Subject: Robot arm for loading lathes

We build turning cells and need a floor-standing six-axis robot arm with an air-driven gripper, to load and unload lathes. We expect to take 300 a year.

The arm must carry 6 kg, gripper included, at a reach of 1360 mm from the waist axis to the centre of the wrist. The workpieces are round, 65 to 85 mm in diameter and up to 3 kg. A part must stay gripped if the air fails, and the arm must hold its position if the power fails.

Top speeds, in short moves: waist 140°/s, shoulder 160°/s, elbow 170°/s, forearm roll 450°/s, wrist bend 375°/s, tool turn 550°/s. Travel: waist ±170°, forearm roll ±210°, wrist bend ±130°, tool turn ±360°. If the waist drive runs away, the arm must be stopped within 5° of the end of its travel, because a fence stands there.

The arm reaches through the lathe door. From the wrist's bend axis back over 350 mm it may be at most 230 mm wide and 120 mm high, gripper not counted. The whole robot may weigh 180 kg, which is what our lifting gear takes.

It has to fit what we have:
- floor anchors: four M16 on a 324 mm square
- tools: ISO 9409-1-40-4-M6
- our control cabinet: six 200 V three-phase servo drives and 24 V
- air at 6 bar

The cells have coolant mist and fine swarf, so please seal the arm to IP54. Our fitters must be able to find the zero of every axis again on site, without measuring equipment.

**Design reasoning**

**What the arm has to carry**

1. *The worst pose is stretched out level.* I estimate the lower arm at 15 kg, the elbow with its drives at 21 kg, the forearm at 12 kg and the wrist at 3 kg, and put the 6 kg load 100 mm ahead of the flange.
   - Shoulder (J2): (15×0.28 + 21×0.61 + 12×1.03 + 3×1.24 + 6×1.41) × 9.81 = 408 Nm.
   - Elbow (J3): (21×0.05 + 12×0.47 + 3×0.68 + 6×0.85) × 9.81 = 136 Nm.
   - Wrist bend (J5), with a 2.3 kg gripper and a 3 kg part: (2.3×0.2 + 3×0.33) × 9.81 = 14 Nm, and 1 Nm for the wrist itself.
   - Waist (J1): no gravity, but about 52 kg·m² to accelerate.

**Links and where the motors sit**

2. *Reach.* The shoulder stands 150 ahead of the waist axis, the lower arm is 560 long, and the wrist centre lies 630 ahead of the elbow and 160 above it. 150 + 560 + √(630² + 160²) = 1360 mm.

3. *The elbow motor sits at the elbow.* The alternative is a motor at the shoulder with a parallel link. It would take 8.6 kg of motor and reducer off the elbow, or 8.6 × 0.56 × 9.81 = 47 Nm off a 600 Nm shoulder. That does not pay for a rod and its bearings. With 408 Nm against 600, no balancer is needed either.

4. *The waist is hollow and its motor stands behind the axis.* A motor on the axis would push the harness outside, where it must wrap round 340° of travel. A hollow cycloidal reducer leaves room for a fixed tube of 48 bore, and the 36 mm harness rises through it. A 25:97 spur pair bridges the 91.5 mm to the motor.

5. *The wrist motors lie across the forearm.* A 122 mm long motor in line with the tool would move the flange out by that much: (2.3×0.32 + 3×0.45) × 9.81 = 20 Nm of the 22 available, before its own weight. Laid across, each motor reaches from one side face at 72 to 50 beyond the centreline. Belts under flat side covers drive the wrist. The forearm is then 206 wide and 102 high, or 106 at its neck.

**Torque and speed, axis by axis**

6. *Drives.* Rated torque is motor torque × ratio × 0.8, or the reducer's rating if that is lower.

| Axis | Motor | Ratio | Needs | Has, rated | Motor speed at top speed |
|---|---|---|---|---|---|
| J1 | 1 kW | 126 | acceleration | 320 Nm | 2950 rpm |
| J2 | 1.5 kW | 161 | 408 Nm | 600 Nm | 4290 rpm |
| J3 | 1 kW | 137 | 136 Nm | 245 Nm | 3880 rpm |
| J4 | 200 W | 80 | 15 Nm | 40 Nm | 6000 rpm |
| J5 | 100 W | 87 | 15 Nm | 22 Nm | 5420 rpm |
| J6 | 100 W | 54 | 2.5 Nm | 13 Nm | 4970 rpm |

   J1 reaches full speed in 2.44 rad/s × 52 / 320 = 0.4 s. J1 to J3 use cycloidal reducers, whose own bearings carry the links. J4 to J6 use strain-wave units. Every motor has a spring-applied brake for power loss, and an absolute encoder backed by a battery at the base.

**Iron below, aluminium above**

7. *Materials.* Base and turret are cast iron: they do not swing on the shoulder, and they hold gears and bearings in line. The castings beyond the shoulder are A356 aluminium, since iron weighs 2.7 times as much. The lower arm is a closed box with 7 mm walls. At J2's peak of 1500 Nm its slimmest part sees under 20 MPa (1500 Nm / 90 cm³ = 17 MPa).

8. *Floor.* With the arm upright, the same 1500 Nm also pushes the shoulder back with about 1.6 kN, 0.535 m up: 1500 + 1600 × 0.535 = 2400 Nm. Across the anchors' diagonal that pulls one of them with 2400 / 0.458 = 5.2 kN, or 33 MPa in an M16's 157 mm². What the anchors hold in the buyer's concrete has to be asked.

**Stopping a runaway waist**

9. *A dog under the turret meets a post on the base at 170.5°.* At 140°/s the arm holds 52 × 2.44² / 2 = 155 J. A stiff stop would take that as a far harder blow. The post is a 22 mm pin of S355 that bends: its plastic moment is 22³/6 × 355 = 630 Nm, or 14 kN at the dog, 45 mm above its socket. It absorbs the energy by bending 0.25 rad, or 14°, which lets the arm run on by 11 mm at the dog, or 4.7°. About the waist axis that is 14 kN × 0.134 m = 1900 Nm; the reducer bears 2450, so it would hold even if all of that went through its gearing. The post is then changed.

**Gripping and keeping the part**

10. *One cylinder closes both jaws.* Its 40 mm bore gives 754 N at 6 bar. It pushes a pin with four rollers: two run in slanted slots in the jaw tails, and two in straight grooves of the side plates. At full stroke, the weakest point, each jaw gets 697 N × 18.5 mm = 12.9 Nm, or 130 N at the pads, 99 mm ahead of the pivot. Allowing for friction I count on 95 N. With dry rubber at 0.5, two jaws hold 95 N against the 29 N of a 3 kg part at rest. Wet with coolant, at about 0.2, they hold 38 N, and J1's start alone adds 3 kg × 6.1 rad/s² × 1.69 m = 31 N sideways. At J1's peak of 960 Nm that becomes 94 N, or 98 N with the weight, which is too much for a dry part as well. A pilot-operated check valve on the cylinder locks the air in.

**Cables, hoses and dirt**

11. *Harness.* It makes a loose turn in the base, so that about 1 m shares the waist's twist. It then runs in conduits past shoulder and elbow to a plug panel behind the elbow. Wrist leads and two air lines pass through the hollow J4 shaft with just under 0.6 m free, which makes about 355° per metre, where the cable allows 360. The air lines go on through a steel tube on the J6 axis.

12. *Sealing.* Lip seals stand at the cable tube, the J2 and J3 inputs, the elbow's nose and the wrist; the other joints rely on the seals of the bought reducers and bearings. O-rings close the main motors and most reducers, and sealant the covers. The base is open below, so its foot must be bedded on sealant too. The open turret tub drains through three holes. In it the harness clamp turns 0.5 mm above the end of the cable tube. Splashes and fine swarf would pass there into the base, and between the cables in the clamp too. So a V-ring on the tube runs against a rim under the clamp, and soft sealing compound fills the clamp between the cables.

**Making, at 300 a year**

- Sand castings, then milled: base, turret, lower arm, elbow, forearm, wrist and covers. The quantity suits patterns rather than dies; the shapes need draft, even walls and machining stock.
- Laser-cut sheet: connector plate, caps, lid, plug panel and motor plates.
- Turned: shafts, flange, pulleys and post. The J1 gears are hobbed, case-hardened and ground.
- Milled: gripper bracket and body, dog and zero block. Jaws and cheeks get hardened tracks.
- Bought: motors, reducers, bearings, seals, belts, mitre gears, cylinder, valves and connectors.

**Assembly and service**

1. Fit tube, zero block and post to the base.
2. Bolt the J1 reducer and centre gear into the turret, lower it on, and bolt it from below. Slip the V-ring onto the cable tube and screw the harness clamp down above it.
3. Add the J1 motor, then the J2 reducer and motor, then the lower arm.
4. Build the elbow on a bench and bolt it on.
5. Build forearm and wrist. Bolt the J4 reducer with its hub into the elbow from behind, slide the forearm's shaft into the hub, and tighten two cross screws through the junction box.
6. Fit the J4 belt, its motor and the plug panel; draw in and plug the harness, and press sealing compound between its cables in the harness clamp.
7. Grease, zero, close the covers and fit the gripper.

Each axis has a pair of notches for a 4 mm gauge, or on J5 holes for a 4 mm pin. Sliding motor plates tighten the belts.

**Check against the brief**

- 6 kg at full reach: met on the estimated link masses.
- Reach: met, 1360 mm.
- Speeds: met for short moves. J4 has no margin, as its motor is at its 6000 rpm limit; its speed under load must be measured before release.
- Waist ±170°, stopped within 5°: travel met. In a runaway at 140°/s, contact is at 170.5° and the arm runs on by 4.7°, so it stops 5.2° past its travel, and further as the polyurethane sleeve on the post gives, or if the motor still pushes or has passed that speed. **Missed**; as it stands, the fence needs more room. The post must be stronger but no wider at the dog, which would cut the travel, and must stop the arm by 175° even with the motor pushing at its top speed of 5000 rpm; its size, and what dog, base, reducer and the bearings of shoulder and elbow then bear, have to be worked out.
- Forearm roll ±210°: cable life to be tested, as the twist is close to its limit.
- Wrist bend ±130°: met with the bare wrist. **Missed** with the gripper bracket turned toward the forearm, where the controller stops at 115°. A spacer behind the bracket must carry it clear at 130°; its length has to be worked out together with the larger cylinder below, and each 10 mm adds up to 6 × 9.81 × 0.01 = 0.6 Nm to J5's 15.
- Tool turn ±360°: met by the drive; the life of the air lines is to be tested.
- Door section: met with the wrist straight and the forearm level, 206 × 106 mm at most against 230 × 120. A quarter turn of J4 makes it 206 high, so the buyer must say whether the arm has to roll inside the door.
- Mass: met at an estimated 162 kg of 180; to be weighed.
- Parts of 65 to 85 mm and 3 kg: met by calculation when dry and at rest, with the jaws 11° to 5° into their 14° swing; grip to be tested. **Missed** for wet parts in fast moves and dry ones at peak acceleration, which could be thrown: the gripper needs a larger cylinder, its bore to be worked out from the arm's hardest stop and friction measured on wet parts. Cylinder and spacer together may add 6 − 3 − 2.3 = 0.7 kg.
- Holding without power or air: brakes and check valve provided; to be tested. J2's brake must hold at least 408 / 161 = 2.5 Nm, to be confirmed by its maker.
- Floor, tool and air connections: met, with four 18 mm holes on a 324 mm square, four M6 on a 40 mm circle and an inlet for 6 mm tube. Cabinet: 200 V and 24 V fit; whether its drives read these encoders and give J2's 8.2 A, 25 A at peak, is to be checked.
- IP54: to be tested, first at the V-ring and the harness clamp in the open tub.
- Zeroing on site: met on J1 to J5. On J6 the notches also meet a full turn away from zero, so the fitter must see that the air lines are not twisted.

Other weak spots: J2 to J6 have only the controller's travel limits, so hard stops or safety-rated limits for them have to be worked out before release, and the thick turret deck may hide a shrinkage void, so the first castings are to be cut open there.

The model below still lacks three changes: the stronger post, the spacer and the larger cylinder. I won't release it before all three are in, J4's speed under load is measured, and J2 to J6 have hard stops or safety-rated limits.

design.py (build123d, millimetres) builds the pieces and their assembly, and ends with product, the parts list, where each made piece names the folder of its shop programs. Part 1 of 5:

FILE: design.py
"""Six-axis industrial arm, 6 kg at 1360 mm, with an air gripper.

Each link has its own frame: x forward, y to the robot's left, z up (the lower arm: z along it).
"""
import math
from bisect import bisect
from functools import cache
from itertools import accumulate
from typing import NamedTuple

from build123d import *


# ---------------------------------------------------------------- axes and pose
J2_AHEAD, J2_HIGH, ARM_LONG, J4_HIGH, J5_AHEAD, FLANGE_AHEAD = 150, 535, 560, 160, 630, 100
POSE = (-30, -60, 63.5, -13, -3, -16)  # J1 to J6 from the zero marks: lower arm upright, forearm level, facing -y

BASE = Location()
TURRET = Rot(0, 0, POSE[0] - 90)
ARM = TURRET * Pos(J2_AHEAD, 0, J2_HIGH) * Rot(0, POSE[1], 0)
ELBOW = ARM * Pos(0, 0, ARM_LONG) * Rot(0, POSE[2], 0)
FOREARM = ELBOW * Pos(0, 0, J4_HIGH) * Rot(POSE[3], 0, 0)
WRIST = FOREARM * Pos(J5_AHEAD, 0, 0) * Rot(0, POSE[4], 0)
HAND = WRIST * Pos(FLANGE_AHEAD, 0, 0) * Rot(POSE[5], 0, 0)

# ---------------------------------------------------------------- shop standards
STOCK, DRAFT, LEAD_IN, PILOT_PLAY = 3, 1.5, 0.5, 0.04
TIGHT, IRON_TIGHT, TUBE_TIGHT = 0.02, 0.015, 0.05  # interference of bearings and pins, of a pin in grey iron, of the cable tube
SLIDE = 0.02  # clearance of the seat in which a support bearing's outer ring floats
PITCH = {3: 0.5, 4: 0.7, 5: 0.8, 6: 1, 8: 1.25, 10: 1.5, 12: 1.75}
CLEAR = {3: 3.4, 4: 4.5, 5: 5.5, 6: 6.6, 8: 9, 10: 11}
HEAD = {3: 5.5, 4: 7, 5: 8.5, 6: 10, 8: 13, 10: 16}
SPOT = {3: 6, 4: 8, 5: 10, 6: 11, 8: 15, 10: 18}
KEY_PROUD, KEY_ROOM = {3: 1.2, 4: 1.5, 5: 2, 6: 2.5}, 0.3  # parallel keys to DIN 6885, by width: height over the shaft, and room under the keyway's roof
DRILL_POINT, JIG_POINT = math.tan(math.radians(20)), math.tan(math.radians(31))


# ---------------------------------------------------------------- sketch and feature helpers
def level(x, y, z, way=1):
    return Plane((x, y, z), x_dir=(1, 0, 0), z_dir=(0, 0, way))


def side(x, y, z, way=1):
    return Plane((x, y, z), x_dir=(1, 0, 0), z_dir=(0, way, 0))


def end(x, y, z, way=1):
    return Plane((x, y, z), x_dir=(0, 1, 0), z_dir=(way, 0, 0))


def polar(r, angle):
    return r * math.cos(math.radians(angle)), r * math.sin(math.radians(angle))


def ring(d, count, first=0.0):
    return tuple(polar(d / 2, first + 360 * k / count) for k in range(count))


def grid(us, vs):
    return tuple((u, v) for u in us for v in vs)


def oblong(u0, u1, v0, v1, r=0):
    return [(u0, v0, r), (u1, v0, r), (u1, v1, r), (u0, v1, r)]


def mirrored(half):
    """An outline from its half on the +v side."""
    return [*half, *((u, -v, *r) for u, v, *r in half[::-1] if v)]


def outline(corners):
    """A face from corners (u, v) or (u, v, radius)."""
    if sum(a[0] * b[1] - a[1] * b[0] for a, b in zip(corners, [*corners[1:], corners[0]])) < 0:
        corners = corners[::-1]
    spots, turns = [Vector(*c[:2]) for c in corners], []
    for k, c in enumerate(corners):
        p, r = spots[k], c[2] if len(c) > 2 else 0
        a, b = (spots[k - 1] - p).normalized(), (spots[(k + 1) % len(spots)] - p).normalized()
        half = math.radians(a.get_angle(b)) / 2
        turns.append((p + a * (r / math.tan(half)), p + (a + b).normalized() * (r / math.sin(half) - r), p + b * (r / math.tan(half))) if r else (p,))
    edges = []
    for turn, following in zip(turns, turns[1:] + turns[:1]):
        if len(turn) == 3:
            edges.append(Edge.make_three_point_arc(*turn))
        if (following[0] - turn[-1]).length > 1e-6:
            edges.append(Edge.make_line(turn[-1], following[0]))
    return Face(Wire(edges))


def slab(corners, plane, height):
    return Solid.extrude(plane * outline(corners), plane.z_dir * height)


def drafted(corners, plane, up, down=0, draft=DRAFT):
    """An outline drawn both ways from the parting plane, narrowing by the draft."""
    part = Solid.extrude_taper(outline(corners), (0, 0, up), draft)
    return plane * (part.fuse(Solid.extrude_taper(outline(corners), (0, 0, down), draft).mirror(Plane.XY)) if down else part)


def crowned(solid, radius):
    return solid.fillet(radius, solid.faces().sort_by(Axis.Z)[-1].edges())


def turned(profile, plane=Plane.XY):
    """A profile of (radius, height) or (radius, height, corner radius), revolved about the plane's normal."""
    return plane * Solid.revolve(Plane.XZ * outline(profile), 360, Axis.Z)


def rod(d, z0, z1, plane=Plane.XY):
    return Solid.make_cylinder(d / 2, z1 - z0, plane.offset(z0))


def broken(profile, size=LEAD_IN):
    """The profile with a chamfer on each square outside corner."""
    spots, out = [Vector(*p) for p in profile], []
    sense = sum(a.cross(b).Z for a, b in zip(spots, spots[1:] + spots[:1]))
    for k, p in enumerate(spots):
        a, b = spots[k - 1] - p, spots[(k + 1) % len(spots)] - p
        square = p.X > 0 and abs(a.dot(b)) < 1e-6 and b.cross(a).Z * sense > 0 and min(a.length, b.length) > 2.5 * size
        out += [(round(q.X, 4), round(q.Y, 4)) for q in ((p + a.normalized() * size, p + b.normalized() * size) if square else (p,))]
    return out


def stepped(start, outside, inside=(), chamfer=LEAD_IN):
    """The chamfered profile of a round piece: from start, steps of (diameter, up to height) outside and in its bore."""
    def chain(steps):
        return [p for (d, z), z0 in zip(steps, (start, *(s[1] for s in steps))) for p in ((d / 2, z0), (d / 2, z))]
    return broken(chain(outside) + chain(inside or [(0, outside[-1][1])])[::-1], chamfer)


class Holes(NamedTuple):
    """Like holes at places on a plane whose normal points out of the metal."""
    kind: str  # drill, tap, ream or flat
    plane: Plane
    at: tuple
    d: float
    depth: float
    through: bool = False
    pitch: float = 0
    point: float = DRILL_POINT

    def places(self, lift=0):
        return [self.plane.location * Pos(u, v, lift) for u, v in self.at]

    def drilled(self):
        """The drill's diameter, and how deep its full diameter goes."""
        if self.kind == "tap":
            return round((self.d - self.pitch) * 10 + 0.01) / 10, self.depth + 2 * self.pitch * (not self.through)
        return (round(self.d - 0.2, 1), self.depth + (not self.through)) if self.kind == "ream" else (self.d, self.depth)

    def cutters(self):
        r, (core, deep) = self.d / 2, self.drilled()
        foot = [(0, -self.depth)] if self.through or self.kind == "flat" else [(core / 2, -self.depth), (core / 2, -deep), (0, -deep - core / 2 * self.point)]
        one = turned(list(dict.fromkeys([(0, STOCK), (r, STOCK), (r, -self.depth), *foot])))
        return [place * one for place in self.places()]

    def threads(self):
        return [{"male": False, "d": self.d, "pitch": self.pitch, "from": p.position, "to": q.position} for p, q in zip(self.places(), self.places(-self.depth))]


def tapped(plane, at, size, engaged):
    return Holes("tap", plane, at, size, engaged + 2 * PITCH[size], pitch=PITCH[size])


def tapped_through(plane, at, size, depth, pitch=0):
    return Holes("tap", plane, at, size, depth, True, pitch or PITCH[size])


def passed(plane, at, size, depth):
    return Holes("drill", plane, at, CLEAR[size], depth, True)


def sunk(plane, at, size, depth):
    return Holes("flat", plane, at, SPOT[size], depth)


class Bore(NamedTuple):
    """A stepped seat: (diameter, depth) from the mouth inward, each step with its lead-in."""
    plane: Plane
    steps: tuple

    def cutters(self):
        profile, top = [(0, STOCK), (self.steps[0][0] / 2 + LEAD_IN, STOCK)], 0
        for d, depth in self.steps:
            profile += [(d / 2 + LEAD_IN, -top), (d / 2, -top - LEAD_IN), (d / 2, -depth)]
            top = depth
        return [turned([*profile, (0, -top)], self.plane)]


class Flat(NamedTuple):
    """A machined face: all that stands above the plane within u0, u1, v0, v1 is taken off."""
    plane: Plane
    span: tuple
    high: float = 8
    corner: float = 0

    def cutters(self):
        u0, u1, v0, v1 = self.span
        return [rod(u1 - u0, 0, self.high, self.plane) if 2 * self.corner == u1 - u0 == v1 - v0 else slab(oblong(*self.span, self.corner), self.plane, self.high)]


class Window(NamedTuple):
    """A milled opening or recess."""
    plane: Plane
    corners: list
    depth: float

    def cutters(self):
        return [slab(self.corners, self.plane.offset(-self.depth), self.depth + STOCK)]


class Groove(NamedTuple):
    """A ring groove in a face."""
    plane: Plane
    inner: float
    outer: float
    depth: float

    def cutters(self):
        return [turned(oblong(self.inner / 2, self.outer / 2, -self.depth, 0), self.plane)]


# Zero marks: a gauge 4 thick enters a notch in each of two links, or a pin of 4 a hole in each, only with their joint at zero
GAUGE, NOTCH_DEEP = 4, 2.5


def notch(plane, u0, u1, deep=NOTCH_DEEP):
    return Window(plane, oblong(u0, u1, -GAUGE / 2, GAUGE / 2, GAUGE / 2), deep)


def upright(x, z=0, way=1):
    return Plane((x, 0, z), x_dir=(0, 0, 1), z_dir=(way, 0, 0))


def around(half):
    return -half, half, -half, half


def machine(features):
    """Takes the features out of the part that is being built."""
    for feature in features.values() if isinstance(features, dict) else features:
        add(feature.cutters(), mode=Mode.SUBTRACT, clean=False)


def hollowed(body, *rooms):
    with BuildPart() as part:
        add(body)
        for room in rooms:
            add(room, mode=Mode.SUBTRACT)
    return part.part


def section(x, y0, y1, z0, z1, n, slope):
    """A full, rounded outline across X, y0 to y1 wide at z = 0; both halves lean in by slope."""
    y, half, edges = (y0 + y1) / 2, (y1 - y0) / 2, []
    turns = [k * math.pi / 400 for k in range(401)]
    rise = [abs(math.sin(t)) ** (2 / n) if 0 < k < 400 else 0 for k, t in enumerate(turns)]
    for high in (z1, z0):
        lean = min(slope * abs(high), 0.6 * half)
        fine = [Vector(x, y + (half - lean * r) * math.copysign(abs(math.cos(t)) ** (2 / n), math.cos(t)), high * r) for t, r in zip(turns, rise)]
        run = [0, *accumulate((b - a).length for a, b in zip(fine, fine[1:]))]
        spots = [(bisect(run, s := run[-1] * k / 12) - 1, s) for k in range(1, 12)]
        points = [fine[0], *(fine[i] + (fine[i + 1] - fine[i]) * ((s - run[i]) / (run[i + 1] - run[i])) for i, s in spots), fine[-1]]
        ways = [Vector(0, -lean, way * high).normalized() * (run[-1] / 12) for way in (1, -1)]
        edges.append(Edge.make_spline(points, ways, parameters=list(range(13)), scale=False))
    return Wire(edges)


def even(rows, count):
    """Rows at even steps, on curves that pass through the given ones and never overshoot them."""
    steps = [math.hypot(b[0] - a[0], max(abs(v - u) for u, v in zip(a[1:5], b[1:5]))) for a, b in zip(rows, rows[1:])]
    rates = [[(v - u) / h for u, v in zip(a, b)] for a, b, h in zip(rows, rows[1:], steps)]
    slopes = [rates[0], *([2 * p * q / (p + q) if p * q > 0 else 0 for p, q in zip(a, b)] for a, b in zip(rates, rates[1:])), rates[-1]]
    out = []
    for i in range(count):
        s, k = i * sum(steps) / (count - 1), 0
        while k < len(steps) - 1 and s > steps[k]:
            s, k = s - steps[k], k + 1
        t, h = s / steps[k], steps[k]
        out.append([(1 + 2 * t) * (1 - t) ** 2 * a + t * (1 - t) ** 2 * h * p + t * t * (3 - 2 * t) * b + t * t * (t - 1) * h * q for a, b, p, q in zip(rows[k], rows[k + 1], slopes[k], slopes[k + 1])])
    return out


def lofted(rows, at=Plane.XY, draft=DRAFT, count=16):
    """A smooth solid along X through rows (x, y0, y1, z0, z1, fullness), parted at z = 0."""
    return Solid.make_loft([at * section(*row, math.tan(math.radians(draft))) for row in even(rows, count)])


def inset(rows, wall):
    """The rows of the room that a wall leaves inside."""
    def slope(k, i):
        a, b = rows[max(k - 1, 0)], rows[min(k + 1, len(rows) - 1)]
        return (b[i] - a[i]) / (b[0] - a[0])
    return [(r[0], *(r[i] + wall * math.hypot(1, slope(k, i)) * (1 if i % 2 else -1) for i in range(1, 5)), r[5]) for k, r in enumerate(rows)]


# ---------------------------------------------------------------- bought drives, catalogue sizes
class Servo(NamedTuple):
    """Its face is z = 0, the shaft points to -z and the plugs to +x. Lengths run from the face."""
    face: float
    pilot: float
    circle: float
    screw: int
    shaft: float
    shaft_long: float
    flange: float
    stator_to: float
    brake_to: float
    long: float
    cap: float
    plug: float
    key: float
    end_thread: int = 0

    def screws(self):
        return ring(self.circle, 4, 45)

    def sockets(self):
        """The mouths of the power plug and the encoder plug."""
        return (self.face / 2 + self.plug, 0, self.stator_to - 0.7 * self.plug), (self.cap / 2 + 1.3 * self.plug, 0, (self.brake_to + self.long) / 2)


SERVO_120 = Servo(120, 110, 145, 8, 22, 42, 14, 120, 158, 192, 76, 30, 6, 6)
SERVO_100 = Servo(100, 95, 115, 8, 19, 55, 12, 104, 136, 165, 68, 26, 6, 6)
SERVO_60 = Servo(60, 50, 70, 4, 14, 30, 8, 62, 92, 116, 52, 10, 5)
SERVO_40 = Servo(40, 30, 46, 3, 8, 25, 6, 66, 98, 122, 36, 8, 3)
PILOT_HIGH = 3
DOWEL, DOWEL_LONG, WRIST_DOWEL = 6, 16, (3, 8)
# Beside the pilot of a main reducer, a diamond pin clocks the link. It is pressed in with its lands across the radius, and so takes up 0.06 either way along it
DIAMOND_HEAD, DIAMOND_LAND, DIAMOND_WAIST, DOWEL_CHAMFER = DOWEL - 0.03, 1.5, 4.4, DOWEL / 10


class Reducer(NamedTuple):
    """The back of its case flange is z = 0 and the output looks to +z. Pairs are (diameter, height)."""
    flange: tuple
    back: tuple
    front: tuple
    output: tuple
    bore: float
    case_screws: tuple
    case_size: int
    output_screws: tuple
    output_size: int
    ratio: float
    dowel: tuple
    dowel_size: tuple = (DOWEL, DOWEL_LONG)


RV_50C = Reducer((222, 41), (176, 16), (170, 44), (150, 51), 66, ring(198, 8, 22.5), 10, ring(112, 8, 22.5), 10, 32.54, ((56, 0),))
RV_60N = Reducer((183, 22), (150, 20), (150, 44), (130, 50), 24, ring(167, 12, 15), 8, ring(100, 8, 22.5), 10, 161, ((50, 0),))
RV_25N = Reducer((133, 18), (108, 17), (108, 40), (90, 45), 28, ring(121, 12, 15), 6, ring(66, 8, 22.5), 8, 137, ((33, 0),))
J4_DOWEL_ANGLE = 30
WAVE_J4 = Reducer((90, 10), (68, 4), (70, 34), (56, 42), 30.2, ring(80, 8, 22.5), 4, ring(44, 6), 5, 80, (polar(22, J4_DOWEL_ANGLE),))
WAVE_J5 = Reducer((79, 8), (56, 9), (56, 20), (38, 26), 12, ring(69, 6), 4, ring(25, 6, 30), 4, 80, ((12.5, 0),), WRIST_DOWEL)
WAVE_J6 = Reducer((79, 8), (58, 26), (58, 9), (52, 11), 16, ring(69, 6), 4, ring(40, 8, 22.5), 3, 50, ((-20, 0),), WRIST_DOWEL)
CYCLOIDS = RV_50C, RV_60N, RV_25N
O_CORD, O_GROOVE = 2, (2.7, 1.6, 5)  # groove: width, depth, place behind the flange
O_ROOM, J1_FACE_RING, ARM_FACE_RING = O_GROOVE[1], 76, 40  # O-rings under motor pilots and output faces: their depth and outsides

# Ball bearings and lip seals: bore, outside, width
CENTRE_BEARING, J4_BEARING, J5_BEARING, SHAFT_BEARING = (70, 90, 10), (60, 85, 13), (50, 65, 7), (8, 22, 7)
TUBE_SEAL, J2_SEAL, J3_SEAL, J4_SEAL, SHAFT_SEAL, J6_SEAL = (55, 70, 8), (35, 50, 7), (32, 45, 7), (90, 105, 10), (8, 18, 7), (8, 16, 5)
INPUT_SEAL_DEEP = 14  # from a motor's face to the floor of the seal on its input gear
END_ROOM = 0.5  # behind a support bearing: the reducer alone locates the axis

# Rubber grommets: bore, outside, length
LEAD_BUSH, BATTERY_BUSH, AIR_BUSH, SQUEEZE = (6.2, 16.4, 24), (3.2, 9.4, 4), (6.8, 12.4, 6), 0.4

# Flanged conduit socket, in two halves that close round the harness and grip it; its spigot lines the hole in the wall
CONDUIT, SOCKET_BORE, SOCKET_SPIGOT, SOCKET_LONG, SOCKET_FLANGE, SPIGOT_LONG = 28, 21, 27, 24, 4, 14
SOCKET_SCREWS = grid((-24, 24), (0,))
BUNDLE_D = 36  # the harness where it is clamped, below and above J1


def socket_seat(plane, wall):
    return Holes("flat", plane, ((0, 0),), SOCKET_SPIGOT, wall, True), tapped_through(plane, SOCKET_SCREWS, 4, wall)


def dowel_hole(plane, unit, tight=TIGHT):
    return Holes("ream", plane, unit.dowel, unit.dowel_size[0] - tight, unit.dowel_size[1] / 2)


# ================================================================ base
FOOT, FOOT_HIGH, FOOT_CORNER, FOOT_BOLTS = 375, 18, 22, grid((-162, 162), (-162, 162))
PEDESTAL_R, PEDESTAL_HIGH, NECK_R, NECK_HIGH = 181, 125, 100, 150
BASE_WALL, BASE_CEILING = 10, 122
BOX_HALF, BOX_BACK, BOX_HIGH = 100, 225, 132
J1_FACE = 197  # the turret's underside
J1_UNIT = level(0, 0, J1_FACE, -1)
J1_OUT = J1_FACE - RV_50C.output[1]
STOP_R, BLOCK_Y, BLOCK_SEAT, BLOCK_SCREWS = 134, -127, 128, grid((-11, 11), (0,))
POST_D, POST_MOUTH, POST_FLOOR, POST_BOSS = 22, 136, 100, (56, 88)  # the stop post's socket; its boss: diameter, underside
TUBE_D, TUBE_BORE, TUBE_COLLAR, TUBE_TOP = TUBE_SEAL[0], 48, (60, 6), 284
GREASE_PLUG = (10, 1, 8)  # M10 x 1, 8 long
# Old J1 grease leaves under the reducer: by a gallery round the tube's collar and a drilling through the neck
GALLERY_D, J1_OUTLET = 71, end(-NECK_R - 0.5, 0, J1_OUT - TUBE_COLLAR[1], -1)
PANEL = side(0, BOX_BACK, 68)
PANEL_SCREWS = grid((-82, 82), (-30, 30)) + grid((-45, 45), (-53, 53))
AIR_INLET, INLET_THREAD = level(80, 202, BOX_HIGH - 2), (14, 1, 9)  # on the box's corner
BASE_EARTH = level(0, 70, BASE_CEILING + 2, -1)
# The harness makes a loose turn in the base, from a clamp and through a guide, so that J1 twists a metre of it
LOOP_R, LOOP_PAD, LOOP_CLAMP, LOOP_SCREWS = 128, 100, (71, 30, 58), grid((-26, 26), (0,))  # clamps to DIN 3015-1, group 5
LOOP_SEATS = [Plane((*polar(LOOP_R, angle), LOOP_PAD), x_dir=(*polar(1, angle), 0), z_dir=(0, 0, -1)) for angle in (35, -125)]

BASE_TOP = {
    "neck": Flat(level(0, 0, NECK_HIGH), around(105)),
    "block seat": Window(level(0, BLOCK_Y, BLOCK_SEAT + STOCK), oblong(-32, 32, -24, 22, 11), STOCK),
    "reducer seat": Bore(level(0, 0, NECK_HIGH), ((RV_50C.output[0], NECK_HIGH - J1_OUT), (J1_FACE_RING, NECK_HIGH - J1_OUT + O_ROOM), (GALLERY_D, NECK_HIGH - J1_OUT + TUBE_COLLAR[1]), (TUBE_D, NECK_HIGH - BASE_CEILING + 1))),
    "reducer screws": passed(level(0, 0, J1_OUT), RV_50C.output_screws, 10, J1_OUT - BASE_CEILING + 1),
    "dowel": dowel_hole(level(0, 0, J1_OUT), RV_50C, IRON_TIGHT),
    "block screws": tapped_through(level(0, BLOCK_Y, BLOCK_SEAT), BLOCK_SCREWS, 6, 18),
    "block dowel": Holes("ream", level(0, BLOCK_Y, BLOCK_SEAT), ((0, 0),), DOWEL - IRON_TIGHT, DOWEL_LONG / 2),
    "post socket": Bore(level(0, STOP_R, POST_MOUTH), ((POST_D, POST_MOUTH - POST_FLOOR),)),
    "stop post": tapped_through(level(0, STOP_R, POST_FLOOR), ((0, 0),), 12, POST_FLOOR - POST_BOSS[1]),
    "air inlet seat": Holes("flat", AIR_INLET.offset(2), ((0, 0),), 28, 2),
    "air inlet": Holes("tap", AIR_INLET, ((0, 0),), INLET_THREAD[0], 16, pitch=INLET_THREAD[1]),
}
FOOT_SEATS, FOOT_HOLES = Holes("flat", level(0, 0, FOOT_HIGH), FOOT_BOLTS, 30, 2), Holes("drill", level(0, 0, FOOT_HIGH - 2), FOOT_BOLTS, 18, FOOT_HIGH - 2, True)
BASE_BOTTOM = {
    "sole": Flat(level(0, 0, 0, -1), (-190, 190, -BOX_BACK - 8, 190)),
    "screw seats": sunk(level(0, 0, BASE_CEILING, -1), RV_50C.output_screws, 10, 4),
    "earth seat": Holes("flat", BASE_EARTH.offset(2), ((0, 0),), 18, 2),
    "earth screw": tapped(BASE_EARTH, ((0, 0),), 5, 7.5),
}
LOOP_THREADS = [tapped(seat, LOOP_SCREWS, 6, 12)._replace(point=JIG_POINT) for seat in LOOP_SEATS]
BASE_OUTLET = [Holes("tap", J1_OUTLET, ((0, 0),), GREASE_PLUG[0], GREASE_PLUG[2] + 2, pitch=GREASE_PLUG[1], point=JIG_POINT), Holes("drill", J1_OUTLET, ((0, 0),), 6, 68, point=JIG_POINT)]
BASE_BACK = {
    "panel face": Flat(PANEL, (-102, 102, -66, 72)),
    "window": Window(PANEL, oblong(-72, 72, -43, 43, 12), 18),
    "panel screws": tapped(PANEL, PANEL_SCREWS, 5, 7),
}


BASE_DECK = PEDESTAL_HIGH - BASE_WALL - 2


@cache
def base_body():
    sole, deck = level(0, 0, -STOCK), BASE_DECK
    with BuildPart() as part:
        add(turned([(0, -STOCK), (PEDESTAL_R, -STOCK), (PEDESTAL_R - 3, PEDESTAL_HIGH, 10), (NECK_R + 1, PEDESTAL_HIGH, 4), (NECK_R, NECK_HIGH + STOCK), (0, NECK_HIGH + STOCK)]))
        add(crowned(drafted(oblong(-BOX_HALF - 2, BOX_HALF + 2, 40, BOX_BACK + 2 * STOCK, 12), sole, BOX_HIGH + STOCK), 4))
        fillet([e for e in part.edges(Select.NEW) if e.center().Z > 0], 3)
        add(crowned(drafted(oblong(*around(FOOT / 2), FOOT_CORNER), sole, FOOT_HIGH + STOCK, draft=2), 3))
        fillet([e for e in part.edges(Select.NEW) if e.center().Z > 0], 2.5)
        add(turned([(0, deck), (POST_BOSS[0] / 2, deck), (POST_BOSS[0] / 2 - 1, POST_MOUTH, 2), (0, POST_MOUTH)], level(0, STOP_R, 0)))
        add(drafted(oblong(-25, 25, BLOCK_Y - 19, BLOCK_Y + 18, 5), level(0, 0, deck), BLOCK_SEAT + STOCK - deck, draft=3))
    return part.part


@cache
def base_room():
    sole, deck, inner = level(0, 0, -STOCK), BASE_DECK, PEDESTAL_R - BASE_WALL
    with BuildPart() as part:
        add(turned([(0, -STOCK), (inner, -STOCK), (inner - 4, deck, 8), (NECK_R - 12, deck, 4), (NECK_R - 18, BASE_CEILING, 4), (0, BASE_CEILING)]))
        add(crowned(drafted(oblong(-BOX_HALF + 12, BOX_HALF - 12, 60, BOX_BACK - 12, 14), sole, BASE_CEILING + STOCK - 2, draft=2), 5))
        add(turned([(0, POST_BOSS[1]), (POST_BOSS[0] / 2 - 2, POST_BOSS[1], 6), (POST_BOSS[0] / 2, POST_MOUTH), (0, POST_MOUTH)], level(0, STOP_R, 0)), mode=Mode.SUBTRACT)
        for seat in LOOP_SEATS:
            add(slab(oblong(-36, 46, -15, 15, 5), seat.offset(-20), 20), mode=Mode.SUBTRACT)
    return part.part


@cache
def base_casting():
    return hollowed(base_body(), base_room())


def make_base():
    with BuildPart() as part:
        add(base_casting())
        for features in (BASE_BOTTOM, BASE_TOP, BASE_BACK, (FOOT_SEATS, FOOT_HOLES), LOOP_THREADS, BASE_OUTLET):
            machine(features)
    return part.part


# ================================================================ turret
DRUM_R, LEDGE_HIGH, FLARE_FROM, FLARE_TO = 156, 262, 305, 455
TUB_LEFT, TUB_RIGHT, TUB_WALL, DECK_HIGH = 110, -88, 11, 268
FLARE_FRONT, FLARE_CORNER = 274, 242  # how far the tub's front leans out, in the middle and at its sides
LIP_FRONT, LIP_CORNER = 262, 180  # the lip ends blunt
REAR_LUG = oblong(-142, -122, -286, -266, 4)  # a small lug on the drum's back, in x and -z
TUB_RIM = [(300, 468), (196, 405, 150), (135, 396, 100), (68, 412, 60), (32, 460, 20), (24, 491, 5), (-36, 491, 5), (-42, 468, 20), (-124, 362, 15), (-200, 350)]
SHOULDER_R, SHOULDER_END, J2_MOTOR_FACE, J2_SEAT = 110, -92, 20, -50
GEAR_MODULE, CENTRE_TEETH, PINION_TEETH, GEAR_FROM, GEAR_WIDE = 1.5, 97, 25, 224, 16
PINION_X = -GEAR_MODULE * (CENTRE_TEETH + PINION_TEETH) / 2
GEAR_ROOM_TOP, J1_MOTOR_FACE = 243, 277
J1_MOTOR, J2_MOTOR, J2_UNIT = level(PINION_X, 0, J1_MOTOR_FACE), side(J2_AHEAD, J2_MOTOR_FACE, J2_HIGH), side(J2_AHEAD, J2_SEAT, J2_HIGH, -1)
TURRET_SOCKET = side(78, TUB_RIGHT, 360, -1)
DOG_SUNK, DOG_POCKET, DOG_SCREWS = 12, (19, 11, 5.5), grid((-10, 7), (0,))  # the pocket's walls take the blow: half length, half width, corner
DOG_SEAT = level(STOP_R - 2, 0, J1_FACE + DOG_SUNK, -1)
TURRET_CLAMP = Plane((0, 0, DECK_HIGH - 1.5), x_dir=(0, 1, 0), z_dir=(0, 0, 1))
CLAMP_SCREWS, CLAMP_FOOT = grid((-44, 44), (0,)), 23
DECK_PORTS = grid((-18,), (-58, 58))
# The tub drains past the reducer, and a collar keeps what lies on its floor from the tube's seal
GROOVE_TOP, DRAINS, COLLAR_TOP = LEDGE_HIGH - 12, (*grid((-115,), (-66, 66)), (128, 35)), 274
# Two M12 eyebolts lift the robot, with J2 at 15 and J3 at 70; they come out for work
LUG_TOP, EAR_TOP = J2_HIGH + 132, TUB_RIM[5][1]
EYEBOLTS = [tapped(plane, ((0, 0),), 12, 20.5)._replace(point=JIG_POINT) for plane in (level(J2_AHEAD + 26, -31, LUG_TOP - 1), level(-6, 93, EAR_TOP - 2.5))]

TURRET_BOTTOM = {
    "underside": Flat(J1_UNIT, around(DRUM_R + 2)),
    "gear room": Bore(J1_UNIT, ((RV_50C.back[0], GEAR_ROOM_TOP - J1_FACE), (CENTRE_BEARING[1] + SLIDE, GEAR_ROOM_TOP + CENTRE_BEARING[2] + END_ROOM - J1_FACE), (CENTRE_BEARING[1] - 7, GEAR_ROOM_TOP + CENTRE_BEARING[2] + 2 - J1_FACE), (TUBE_SEAL[1], DECK_HIGH - 4 - J1_FACE), (TUBE_D + 5, COLLAR_TOP + 1 - J1_FACE))),
    "reducer screws": tapped(J1_UNIT, RV_50C.case_screws, 10, 20),
    "grease ports": tapped_through(level(0, 0, GEAR_ROOM_TOP, -1), DECK_PORTS, GREASE_PLUG[0], DECK_HIGH - GEAR_ROOM_TOP, GREASE_PLUG[1]),
    "drains": Holes("drill", level(0, 0, GROOVE_TOP, -1), DRAINS, 10, DECK_HIGH + 1 - GROOVE_TOP, True),
    "dog pocket": Window(DOG_SEAT.offset(DOG_SUNK), oblong(-DOG_POCKET[0], DOG_POCKET[0], -DOG_POCKET[1], *DOG_POCKET[1:]), DOG_SUNK),
    "dog screws": tapped(DOG_SEAT, DOG_SCREWS, 8, 14),
}
TURRET_TOP = {
    "motor pad": Flat(J1_MOTOR, (-53, 60, -55, 55), corner=10),  # it ends within the drum's wall
    "motor seat": Bore(J1_MOTOR, ((SERVO_100.pilot, PILOT_HIGH + O_ROOM), (46, J1_MOTOR_FACE - 209))),
    "motor screws": tapped(J1_MOTOR, SERVO_100.screws(), 8, 13),
    "clamp seats": Holes("flat", TURRET_CLAMP.offset(1.5), CLAMP_SCREWS, 16, 1.5),
    "clamp screws": tapped(TURRET_CLAMP, CLAMP_SCREWS, 5, 6.5),
}
TURRET_LEFT = {
    "motor face": Flat(J2_MOTOR, around(102), corner=102),
    "motor seat": Bore(J2_MOTOR, ((SERVO_120.pilot, PILOT_HIGH + O_ROOM), (J2_SEAL[1], INPUT_SEAL_DEEP), (J2_SEAL[1] - 5, 28))),
    "motor screws": tapped(J2_MOTOR, SERVO_120.screws(), 8, 11),
    "grease ports": tapped_through(J2_MOTOR, grid((0,), (-72, 72)), GREASE_PLUG[0], 28, GREASE_PLUG[1]),
}
SHOULDER_MOUTH = side(J2_AHEAD, SHOULDER_END, J2_HIGH, -1)
TURRET_RIGHT = {
    "shoulder end": Flat(SHOULDER_MOUTH, (-120, 120, -118, 142)),
    "reducer seat": Bore(SHOULDER_MOUTH, ((RV_60N.flange[0] + 3, J2_SEAT - SHOULDER_END), (RV_60N.back[0], J2_SEAT - SHOULDER_END + 27))),
    "reducer screws": tapped(J2_UNIT, RV_60N.case_screws, 8, 13),
    "zero notch": notch(SHOULDER_MOUTH, -SHOULDER_R - 2, -88),
    "socket seat": Holes("flat", TURRET_SOCKET, ((0, 0),), SOCKET_SPIGOT, 16, True),
    "socket screws": socket_seat(TURRET_SOCKET, 16)[1],
}


def flare(wall):
    """The tub's front, which leans out from the drum; with a wall, the room behind it."""
    def cross(z, front, corner):
        a, b, back = Vector(corner, -TUB_LEFT - 1, z), Vector(corner, TUB_LEFT + 1, z), Vector(-corner, 0, 0)
        return Wire([Edge.make_three_point_arc(a, (front, 0, z), b), Edge.make_line(b, b + back), Edge.make_line(b + back, a + back), Edge.make_line(a + back, a)])
    r, lean = DRUM_R - wall - 1, 1.3 * wall
    return Solid.make_loft([cross(FLARE_FROM, r, math.sqrt(r * r - (TUB_LEFT + 1) ** 2)), cross(FLARE_TO, FLARE_FRONT - lean, FLARE_CORNER - lean)], ruled=True)


@cache
def turret_fittings():
    """What stands in the tub: the shoulder barrel with its webs, the pad of the J1 motor, the seal's collar and the boss of an eyebolt."""
    with BuildPart() as part:
        top, end_y = J2_MOTOR_FACE + STOCK, SHOULDER_END - STOCK
        add(turned([(0, top), (SHOULDER_R - 0.6, top, 22), (SHOULDER_R, 0), (SHOULDER_R - 2.5, end_y), (0, end_y)], side(J2_AHEAD, 0, J2_HIGH)))
        add(drafted(oblong(J2_AHEAD + 8, J2_AHEAD + 44, J2_HIGH + 95, LUG_TOP, 5), Plane.XZ, 62))
        add(slab([(42, DECK_HIGH - 4), (112, DECK_HIGH - 4), (116, FLARE_FROM), (216, 425), (205, 452), (205, 500), (42, 520)], side(0, TUB_RIGHT + 14, 0, -1), 14))
        add(slab([(62, DECK_HIGH - 4), (146, DECK_HIGH - 4), (146, FLARE_FROM), (250, 434), (215, 480), (62, 500)], side(0, 6, 0, -1), 12))
        add(slab([(0, DECK_HIGH - 4), (64, DECK_HIGH - 4), (60, 350), (12, 440), (0, 440)], end(116, 0, 0), 12))
        add(drafted(oblong(-52, 54, -54, 54, 14), level(PINION_X, 0, DECK_HIGH - 4), J1_MOTOR_FACE + STOCK - DECK_HIGH + 4, draft=3))
        add(turned([(0, DECK_HIGH - 4), (35.5, DECK_HIGH - 4), (34.5, COLLAR_TOP, 2), (0, COLLAR_TOP)]))
        add(slab([(104, 425), (104, EAR_TOP - 2.5), (78, EAR_TOP - 2.5, 3), (78, 451, 8)], end(-21, 0, 0), 30))
    return part.part


@cache
def tub_room():
    with BuildPart() as part:
        add(turned([(0, DECK_HIGH), (DRUM_R - TUB_WALL, DECK_HIGH, 5), (DRUM_R - TUB_WALL, 540), (0, 540)]))
        add(flare(TUB_WALL))
        add(drafted([(-220, 240), (280, 240), (280, 450), (110, 450), (60, 520), (-220, 520)], Plane.XZ, -TUB_RIGHT - 14, TUB_LEFT - TUB_WALL), mode=Mode.INTERSECT)
        add(drafted(oblong(-195, 46, 282, 522), Plane.XZ, 125, 66))
    return part.part


def shoulder_room(print_long=0):
    mouth = SHOULDER_END - STOCK - print_long
    return turned([(0, -6), (98, -6, 8), (98, -25, 8), (71, -25), (72, J2_SEAT - STOCK), (89, J2_SEAT - STOCK), (90, SHOULDER_END - STOCK), *([(87, mouth)] if print_long else []), (0, mouth)], side(J2_AHEAD, 0, J2_HIGH))


def turret_underside_room():
    low, bore = J1_FACE - 10, RV_50C.back[0] / 2 - STOCK
    with BuildPart() as part:
        add(turned([(119, low), (DRUM_R - 9, low), (DRUM_R - 11, GROOVE_TOP, 8), (121, GROOVE_TOP, 8)]))
        add(rod(56, low, LEDGE_HIGH, level(DOG_SEAT.origin.X, 0, 0)), mode=Mode.SUBTRACT)
        add(turned([(0, low), (bore, low), (bore - 2, GEAR_ROOM_TOP - STOCK, 4), (0, GEAR_ROOM_TOP - STOCK)]))
    return part.part


@cache
def turret_body():
    sole = J1_FACE - 2 * STOCK
    with BuildPart() as part:
        add(rod(2 * DRUM_R, sole - 2, 520))
        add(flare(0))
        add(slab([(TUB_LEFT, LEDGE_HIGH + 3, 4), (180, LEDGE_HIGH - 8), (180, 530), (TUB_LEFT, 530)], end(-300, 0, 0), 600), mode=Mode.SUBTRACT)
        add(slab([(TUB_RIGHT, 287, 4), (-180, 272), (-180, 530), (TUB_RIGHT, 530)], end(-300, 0, 0), 600), mode=Mode.SUBTRACT)
        add(drafted([(-200, sole), (300, sole), *TUB_RIM], Plane.XZ, 160, 160), mode=Mode.INTERSECT)
        with BuildSketch(level(0, 0, 380)):
            with BuildLine():
                lip = Bezier((LIP_CORNER, -120), (2 * LIP_FRONT - LIP_CORNER, 0), (LIP_CORNER, 120))
                Polyline(lip @ 1, (300, 120), (300, -120), lip @ 0)
            make_face()
        extrude(amount=100, mode=Mode.SUBTRACT)
        add(drafted(REAR_LUG, side(0, 50, 0), 42))
    return part.part


@cache
def turret_casting():
    with BuildPart() as part:
        add(turret_body())
        add(tub_room(), mode=Mode.SUBTRACT)
        add(turret_fittings())
        add(shoulder_room(), mode=Mode.SUBTRACT)
        add(turret_underside_room(), mode=Mode.SUBTRACT)
    return part.part


def make_turret():
    with BuildPart() as part:
        add(turret_casting())
        for features in (TURRET_BOTTOM, TURRET_TOP, TURRET_LEFT, TURRET_RIGHT, EYEBOLTS):
            machine(features)
    return part.part


# ================================================================ lower arm
# Rows: along the arm, outer side, inner side, back, front, fullness. It bows outward to let the forearm pass.
ARM_ROWS = [(-20, -164, -104, -86, 86, 6), (30, -176, -103, -88, 93, 6), (100, -198, -104, -70, 99, 6), (200, -206, -116, -58, 88, 6), (330, -204, -121, -53, 86, 6),
            (420, -194, -116, -58, 82, 6), (500, -174, -103, -64, 70, 6), (570, -158, -99, -64, 64, 6)]
ARM_AXES, ARM_WALL = Plane((0, 0, 0), x_dir=(0, 0, 1), z_dir=(1, 0, 0)), 7
J2_OUT, J3_SEAT = J2_SEAT - RV_60N.output[1], -50
J3_OUT = J3_SEAT - RV_25N.output[1]


class Hub(NamedTuple):
    """An end of the lower arm: its place, radius, inner face, cap face and the opening under the cap."""
    z: float
    r: float
    inner: float
    outer: float
    opening: float
    unit: Reducer
    seat: float
    grip: float
    washer: tuple

    def floor(self):
        return side(0, self.seat - self.grip - 2, self.z, -1)

    def cap(self):
        return self.opening + 28

    def cap_screws(self):
        return ring(self.opening + 16, 6)


# Hardened washers (bore, outside, thickness) spread the output screws' preload to 120 MPa on the casting
ARM_HUBS = {"shoulder": Hub(0, 104, -95, -184, 128, RV_60N, J2_OUT, 20, (10.5, 25, 4)), "elbow": Hub(ARM_LONG, 78, -91, -172, 90, RV_25N, J3_OUT, 16, (8.4, 21, 4))}
ARM_EARTH, CAP_RIM = (0, 22), 3  # the earth screw on the shoulder's floor; milled face round a cap
ARM_SOCKETS = [side(10, -209, z, -1) for z in (165, 385)]
ARM_INSIDE, ARM_OUTSIDE = {}, {}
for name, hub in ARM_HUBS.items():
    face, seat, cap = side(0, hub.inner, hub.z), side(0, hub.seat, hub.z), side(0, hub.outer, hub.z, -1)
    ARM_INSIDE |= {
        f"{name} face": Flat(face, around(hub.r + 2), corner=hub.r + 2),
        f"{name} recess": Bore(face, ((hub.unit.output[0], hub.inner - hub.seat), (ARM_FACE_RING, hub.inner - hub.seat + O_ROOM))),
        f"{name} screws": passed(seat, hub.unit.output_screws, hub.unit.output_size, hub.grip + 4),
        f"{name} dowel": dowel_hole(seat, hub.unit),
        f"{name} grease well": Holes("drill", seat, ((0, 0),), 14, 8, point=JIG_POINT),
        f"{name} zero notch": notch(face, -hub.r - 4, 14 - hub.r),
    }
    ARM_OUTSIDE |= {
        f"{name} cap face": Flat(cap, around(hub.cap() / 2 + CAP_RIM), 12, hub.cap() / 2 + CAP_RIM),
        f"{name} screw seats": Holes("flat", hub.floor(), hub.unit.output_screws, hub.washer[1] + 1, 2),
        f"{name} cap screws": tapped(cap, hub.cap_screws(), 4, 7),
        f"{name} grease port": tapped_through(hub.floor(), ((0, 0),), GREASE_PLUG[0], hub.grip - 6, GREASE_PLUG[1]),
    }
ARM_OUTSIDE |= {"earth seat": Holes("flat", ARM_HUBS["shoulder"].floor(), (ARM_EARTH,), 20, 2), "earth screw": tapped(ARM_HUBS["shoulder"].floor().offset(-2), (ARM_EARTH,), 5, 7.5)}
for k, plane in enumerate(ARM_SOCKETS, 1):
    ARM_OUTSIDE |= {f"socket face {k}": Flat(plane, (-38, 38, -26, 26), corner=10), f"socket seat {k}": socket_seat(plane, 24)[0], f"socket screws {k}": tapped(plane, SOCKET_SCREWS, 4, 6)}


def along_arm(rows):
    return lofted([(s, -inner, -outer, back, front, n) for s, outer, inner, back, front, n in rows], ARM_AXES, count=20)


def ridged(y_in, y_out, z, half):
    """Keeps a boss between two faces that are drafted from the parting."""
    return drafted(oblong(y_out, y_in, z - half, z + half), Plane.YZ, half, half, draft=1.2)


@cache
def arm_room(print_long=0):
    with BuildPart() as part:
        add(along_arm(inset([(15, *ARM_ROWS[1][1:]), *ARM_ROWS[2:-1], (556, *ARM_ROWS[-1][1:])], ARM_WALL)))
        for hub in ARM_HUBS.values():
            axis, floor, neck = side(0, 0, hub.z), hub.seat - hub.grip - 2, hub.opening / 2
            add(rod(hub.unit.output[0] + 12, floor, 0, axis), mode=Mode.SUBTRACT)
            add(rod(hub.cap() + 2 * (CAP_RIM + ARM_WALL), -230, hub.outer + 15, axis), mode=Mode.SUBTRACT)
            add(turned([(0, floor), (hub.r - 12, floor, 6), (hub.r - 18, hub.outer + 32, 10), (neck, hub.outer + 14), (neck, hub.outer - 2 * STOCK - print_long), (0, hub.outer - 2 * STOCK - print_long)], axis))
    return part.part


@cache
def arm_body():
    with BuildPart() as part:
        add(along_arm(ARM_ROWS))
        for hub in ARM_HUBS.values():
            inner, outer, boss = hub.inner + 2 * STOCK, hub.outer - 2 * STOCK, hub.opening / 2 + 15
            drum = turned([(0, inner), (hub.r - 1, inner), (hub.r, hub.inner - 25, 100), (hub.r - 7, hub.outer + 26, 18), (boss, hub.outer + 3), (boss - 1, outer), (0, outer)], side(0, 0, hub.z))
            add(drum & ridged(inner - 1, outer + 1, hub.z, hub.r + 10))
            if hub.z == 0:
                fillet(part.edges(Select.NEW), 6)
        for plane in ARM_SOCKETS:
            x, y, z = plane.origin
            add(drafted(oblong(y - STOCK - 1, y + 19, z - 22, z + 22, 3), Plane.YZ, x + 34, 34 - x))
    return part.part


@cache
def arm_casting():
    return hollowed(arm_body(), arm_room())


def make_lower_arm():
    with BuildPart() as part:
        add(arm_casting())
        machine(ARM_INSIDE)
        machine(ARM_OUTSIDE)
    return part.part


# ================================================================ elbow
ELBOW_SEAM, ELBOW_NOSE, ELBOW_END, J3_MOTOR_FACE, ELBOW_WALL = 10, 238, -88, 18, 8
# Rows: along J4, bottom, top, right, left, fullness. The hump on the left holds the J4 motor's pulley.
HOUSING_ROWS = [(0, 90, 249, -78, 88, 2.4), (90, 90, 248, -78, 87, 2.4), (170, 92, 245, -77, 83, 2.3), (210, 93, 238, -73, 76, 2.1), (248, 101, 220, -60, 60, 2)]
HUMP_ROWS = [(0, 122, 215, 8, 106, 3), (60, 123, 213, 8, 104, 3), (120, 130, 204, 8, 94, 2.8), (175, 146, 190, 8, 72, 2.5)]
ELBOW_BLOCK = [(-97, 80, 10), (-90, -86, 80), (72, -78, 8), (92, 10, 10), (60, 80, 10)]
ELBOW_WEB = [(14, 40, 5), (84, 2, 10), (150, 60, 60), (222, 104, 8), (222, 135, 5), (14, 135, 5)]
# The web's hollow runs back under the bulkhead, and keeps the wall round the J3 seat even
WEB_ROOM = [(82, 125, 5), (82, 88, 6), (38, 88, 6), (38, 74, 6), (76, 44, 30), (104, 38, 10), (190, 104, 8), (190, 125, 5)]
JUNCTION = side(96, -128, 162, -1)
JUNCTION_SIZE, JUNCTION_SCREWS = (124, 80), grid((-54, 54), (-32, 32))
JUNCTION_ROOM = oblong(-50, 50, -30, 30, 6)  # small radii keep the box's corners nearly as thin as its walls
COVER_EARS = ((-34, 250), (44, 250), (-52, 97), (62, 97))
RIB_TOP, RIB_XS = 258, (22, 130)
J3_MOTOR, J3_UNIT, J3_LEAD = side(0, J3_MOTOR_FACE, 0), side(0, J3_SEAT, 0, -1), side(112, 15, 62)
J4_SEAT, BULKHEAD_TO, NOSE_FROM = 54, 76, 200
J4_UNIT = end(J4_SEAT - WAVE_J4.flange[1], 0, J4_HIGH)
J4_OUT = J4_UNIT.origin.X + WAVE_J4.output[1]
J4_BEARING_X, J4_CENTRES, J4_MOTOR_ANGLE = 206, 54, 8
J4_MOTOR_AT = polar(J4_CENTRES, J4_MOTOR_ANGLE)
J4_PLATE = Plane((ELBOW_SEAM, J4_MOTOR_AT[0], J4_HIGH + J4_MOTOR_AT[1]), x_dir=(0, 1, 0), z_dir=(-1, 0, 0))
J4_PLATE_SCREWS = grid((0,), (-38, 38))
J3_COUPLING = (20, 1.5, 9)  # M20 x 1.5, 9 long
SPACER_SEAT, SPACERS_AT, SPACER_LONG = J4_SEAT - 2, ((-28, 212), (-44, 126)), 90  # the plug panel's posts: x, then y and z

ELBOW_MOUTH = side(0, ELBOW_END, 0, -1)
ELBOW_RIGHT = {
    "barrel end": Flat(ELBOW_MOUTH, (-100, 96, -90, 82)),
    "reducer seat": Bore(ELBOW_MOUTH, ((RV_25N.flange[0] + 3, J3_SEAT - ELBOW_END), (RV_25N.back[0], J3_SEAT - ELBOW_END + 24))),
    "reducer screws": tapped(J3_UNIT, RV_25N.case_screws, 6, 12),
    "zero notch": notch(ELBOW_MOUTH, -98, -64),
    "junction face": Flat(JUNCTION, (-68, 68, -46, 46)),
    "junction screws": tapped(JUNCTION, JUNCTION_SCREWS, 4, 8),
}
ELBOW_LEFT = {
    "motor face": Flat(J3_MOTOR, around(74), corner=74),
    "motor seat": Bore(J3_MOTOR, ((SERVO_100.pilot, PILOT_HIGH + O_ROOM), (J3_SEAL[1], INPUT_SEAL_DEEP), (J3_SEAL[1] - 5, 26))),
    "motor screws": tapped(J3_MOTOR, SERVO_100.screws(), 8, 13),
    "grease ports": tapped_through(J3_MOTOR, grid((-60, 60), (0,)), GREASE_PLUG[0], 28, GREASE_PLUG[1]),
    "lead outlet": tapped_through(J3_LEAD, ((0, 0),), J3_COUPLING[0], 12, J3_COUPLING[1]),
}
ELBOW_BACK = {
    "seam": Flat(end(ELBOW_SEAM, 0, 0, -1), (-92, 116, -268, -82), corner=10),
    "reducer seat": Bore(end(J4_SEAT - STOCK, 0, J4_HIGH, -1), ((WAVE_J4.flange[0] + 3, STOCK), (WAVE_J4.front[0], BULKHEAD_TO - J4_SEAT + STOCK + 1))),
    "reducer screws": tapped(end(J4_SEAT, 0, J4_HIGH, -1), WAVE_J4.case_screws, 4, 10),
    "plate screws": tapped(J4_PLATE, J4_PLATE_SCREWS, 4, 8),
    "spacer seats": Holes("flat", end(SPACER_SEAT - 1, 0, 0, -1), tuple((y, -z) for y, z in SPACERS_AT), 13, 1),
    "spacers": tapped(end(SPACER_SEAT, 0, 0, -1), tuple((y, -z) for y, z in SPACERS_AT), 6, 10),
    "cover screws": tapped(end(ELBOW_SEAM, 0, 0, -1), tuple((y, -z) for y, z in COVER_EARS), 5, 10),
}
ELBOW_FRONT = {
    "nose": Flat(end(ELBOW_NOSE, 0, J4_HIGH), around(70)),
    "bearing seat": Bore(end(ELBOW_NOSE, 0, J4_HIGH), ((J4_SEAL[1], J4_SEAL[2] + 1), (J4_SEAL[0] + 4, J4_SEAL[2] + 8), (J4_BEARING[1] + SLIDE, ELBOW_NOSE - J4_BEARING_X + END_ROOM), (J4_BEARING[1] - 6, ELBOW_NOSE - NOSE_FROM + 1))),
    "zero notch": notch(upright(ELBOW_NOSE, J4_HIGH), 55, 72),
}
ELBOW_TOP = {
    "rib tops": Flat(level(0, 0, RIB_TOP), (0, 150, -68, 68)),
    "accessory screws": tapped(level(0, 0, RIB_TOP), grid(RIB_XS, (-15, 25)), 6, 6),
}


def along_j4(rows, draft=DRAFT):
    """A loft along J4 that is parted at y = 0, or 14 to the right of the first row's middle if the rows lie to one side."""
    y = 0 if rows[0][3] < 0 else (rows[0][3] + rows[0][4]) / 2 - 14
    return lofted([(x, low, high, y - left, y - right, n) for x, low, high, right, left, n in rows], side(0, y, 0, -1), draft, 12)

@cache
def elbow_room():
    axis = end(0, 0, J4_HIGH)
    with BuildPart() as part:
        add(along_j4(inset([(-30, *HOUSING_ROWS[0][1:]), *HOUSING_ROWS[1:4]], ELBOW_WALL)))
        add(along_j4(inset([(-30, *HUMP_ROWS[0][1:]), *HUMP_ROWS[1:3]], ELBOW_WALL)))
        add(slab(oblong(-110, 110, -100, 110), axis.offset(J4_SEAT - STOCK), BULKHEAD_TO - J4_SEAT + STOCK), mode=Mode.SUBTRACT)
        add(slab(oblong(-110, 110, -100, 110), axis.offset(NOSE_FROM), 20), mode=Mode.SUBTRACT)
        for way in (1, -1):
            add(slab(oblong(-9, 60, way * 31, way * 90, 5), J4_PLATE.offset(-J4_SEAT), J4_SEAT + 6), mode=Mode.SUBTRACT)
        add(rod(WAVE_J4.front[0] - 2 * STOCK, 40, 90, axis))
        add(rod(J4_BEARING[1] - 12, 180, ELBOW_NOSE + 40, axis))
        add(slab(WEB_ROOM, side(0, 6, 0, -1), 66))
        add(drafted([(x + JUNCTION.origin.X, z + JUNCTION.origin.Z, r) for x, z, r in JUNCTION_ROOM], side(0, -62, 0, -1), 105))
        add(rod(28, 0, 70, Plane((84, -88, 168), z_dir=(-1, 0.55, 0))))
    return part.part


def j3_room(print_long=0):
    mouth = ELBOW_END - STOCK - print_long
    return turned([(0, -6), (72, -6, 7), (72, -28, 7), (50, -28), (51, J3_SEAT - STOCK), (64, J3_SEAT - STOCK), (65, ELBOW_END - STOCK), *([(62, mouth)] if print_long else []), (0, mouth)], side(0, 0, 0))


@cache
def elbow_body():
    (x, y, z), (wide, high) = JUNCTION.origin, JUNCTION_SIZE
    with BuildPart() as part:
        add(along_j4(HOUSING_ROWS))
        add(along_j4(HUMP_ROWS))
        fillet(part.edges(Select.NEW), 8)
        add(drafted(oblong(0, 34, 225, RIB_TOP + STOCK + 1, 4), Plane.XZ, 43, 53))
        add(drafted(oblong(0, 34, 86, 120, 4), Plane.XZ, 61, 71))
        add(drafted(oblong(RIB_XS[1] - 12, RIB_XS[1] + 12, 225, RIB_TOP + STOCK + 1, 4), Plane.XZ, 36, 46))
        add(drafted(oblong(x - wide / 2 - 3, x + wide / 2 + 3, z - high / 2 - 3, z + high / 2 + 3, 11), Plane.XZ, STOCK - y))
        add(drafted(oblong(18, 60, 147, 189, 11), Plane.XZ, 86))  # over the way from the junction box to the rear cover
        add(drafted(oblong(ELBOW_SEAM - 2 * STOCK, ELBOW_NOSE + 2 * STOCK, 0, 300), Plane.XZ, 150, 150), mode=Mode.INTERSECT)
        add(drafted(ELBOW_WEB, Plane.XZ, 68, J3_LEAD.origin.Y))
        add(drafted(ELBOW_BLOCK, Plane.XZ, STOCK - ELBOW_END, 14))
        add(drafted(oblong(26, 48, -98, -70, 4), Plane.XZ, 34, 6))
        add(turned([(0, 0), (74, 0), (72, J3_MOTOR_FACE + STOCK), (0, J3_MOTOR_FACE + STOCK)], side(0, 0, 0)))
    return part.part


@cache
def elbow_casting():
    return hollowed(elbow_body(), elbow_room(), j3_room())


def make_elbow_housing():
    with BuildPart() as part:
        add(elbow_casting())
        for features in (ELBOW_RIGHT, ELBOW_LEFT, ELBOW_BACK, ELBOW_FRONT, ELBOW_TOP):
            machine(features)
    return part.part


# Rear cover: the housing's two humps run on, and close one after the other.
COVER_WALL, EAR_R, EAR_HIGH = 5, 9, 10
COVER_ROWS = [(-170, 160, 212, -16, 34, 2.1), (-161, 143, 226, -33, 48, 2.2), (-140, 125, 239, -52, 64, 2.3), (-108, 110, 245, -66, 76, 2.4), (-56, 98, 247, -73, 84, 2.4), (ELBOW_SEAM + STOCK, *HOUSING_ROWS[0][1:])]
COVER_HUMP_ROWS = [(-153, 156, 196, 40, 84, 2.4), (-146, 144, 205, 28, 94, 2.8), (-130, 134, 210, 18, 100, 3), (-104, 127, 212, 12, 103, 3), (ELBOW_SEAM + STOCK, *HUMP_ROWS[0][1:])]
COVER_SEAM = {
    "seam": Flat(end(ELBOW_SEAM, 0, 0), (-82, 110, 84, 262)),
    "screws": passed(end(ELBOW_SEAM, 0, 0), COVER_EARS, 5, EAR_HIGH + 2),
}
COVER_LEAD = Holes("flat", level(-70, 40, 98, -1), ((0, 0),), LEAD_BUSH[1] - SQUEEZE, LEAD_BUSH[2], True)
COVER_BACK = {"screw seats": sunk(end(ELBOW_SEAM - EAR_HIGH - 2, 0, 0, -1), tuple((y, -z) for y, z in COVER_EARS), 5, 2)}


@cache
def rear_cover_body():
    with BuildPart() as part:
        for rows in (COVER_ROWS, COVER_HUMP_ROWS):
            add(along_j4(rows, 0))
        fillet(part.edges(Select.NEW), 8)
        for y, z in COVER_EARS:
            inward = Plane((ELBOW_SEAM + STOCK, y, z), x_dir=(0, -y, J4_HIGH - z), z_dir=(-1, 0, 0))
            add(drafted(oblong(-EAR_R, 3 * EAR_R, -EAR_R, EAR_R, EAR_R - 0.5), inward, EAR_HIGH + STOCK + 2, draft=3))
    return part.part


@cache
def rear_cover_room():
    with BuildPart() as part:
        for rows in (COVER_ROWS, COVER_HUMP_ROWS):
            room = inset(rows, COVER_WALL)
            add(along_j4([*room[1:-1], (room[-1][0] + 1, *room[-1][1:])], 0))
    return part.part


@cache
def rear_cover_casting():
    return hollowed(rear_cover_body(), rear_cover_room())


def make_rear_cover():
    with BuildPart() as part:
        add(rear_cover_casting())
        machine(COVER_SEAM)
        machine([*COVER_BACK.values(), COVER_LEAD])
    return part.part


# ================================================================ forearm
FORE_START, FORE_NECK_R, FORE_BACK, FORE_HALF, FORE_R, FORK_ROOT, FORK_HALF = 240, 53, 282, 72, 51, 545, 45
FORE_WALL, SIDE_WINDOW = 8, (345, 492, 28)  # from, to, half height
BELT_PITCH, MOTOR_TEETH, DRIVEN_TEETH, J4_TEETH = 3, 24, 26, 44
J5_MOTOR_X, J6_MOTOR_X = J5_AHEAD - 174, J5_AHEAD - 241.5  # belts of 423 and 558
PLATE_THICK, PLATE_SCREWS = 4, grid((-14, 14), (-35, 35))
SIDE_SCREWS = grid((335, 515, J5_AHEAD - 22), (-43, 43))
NECK_SCREWS, NECK_PILOT, NECK_DOWEL = ring(76, 8, 22.5), (50, 3), ((38, 0),)
J5_SEAT, J5_BEARING_Y, ROOT_WALL = 58, -58, 10
ROOT_HALF = 12  # the fork's root slopes back at 45 degrees above and below this height
OUTLET_D, OUTLET_RIM, OUTLET_HIGH = 22, (28, 3), 33  # a black grommet on each slope: the upper lets the air lines out, the lower is blind
OUTLETS = [Plane((FORK_ROOT + ROOT_HALF - OUTLET_HIGH, 0, way * OUTLET_HIGH), x_dir=(0, 1, 0), z_dir=(1, 0, way)) for way in (1, -1)]
FORE_ROOM, CLIP_AT, CLIP_BORE = FORE_HALF - 12, (380, 14, 33), 14  # half the inner width; the clip that holds the wrist's leads
J5_GAUGE_R = 38
J5_UNIT = side(J5_AHEAD, J5_SEAT + WAVE_J5.flange[1], 0, -1)


def forearm_side(way, motor_x):
    face = side(0, way * FORE_HALF, 0, way)
    return {
        "cover face": Flat(face, (FORE_BACK - 4, J5_AHEAD + FORE_R + 2, -FORE_R - 2, FORE_R + 2)),
        "cover screws": tapped(face, SIDE_SCREWS, 4, 7),
        "plate screws": tapped(side(motor_x, way * FORE_HALF, 0, way), PLATE_SCREWS, 4, 6),
    }


FORE_LEFT = forearm_side(1, J5_MOTOR_X) | {
    "reducer seat": Bore(side(J5_AHEAD, FORE_HALF, 0), ((WAVE_J5.flange[0] + 2, FORE_HALF - J5_SEAT), (WAVE_J5.front[0], FORE_HALF - FORK_HALF + 0.5))),
    "reducer screws": tapped_through(side(J5_AHEAD, J5_SEAT, 0), WAVE_J5.case_screws, 4, J5_SEAT - FORK_HALF + 0.5),
    "clip screw": passed(side(CLIP_AT[0], FORE_HALF, CLIP_AT[2]), ((0, 0),), 4, FORE_HALF - FORE_ROOM),
}
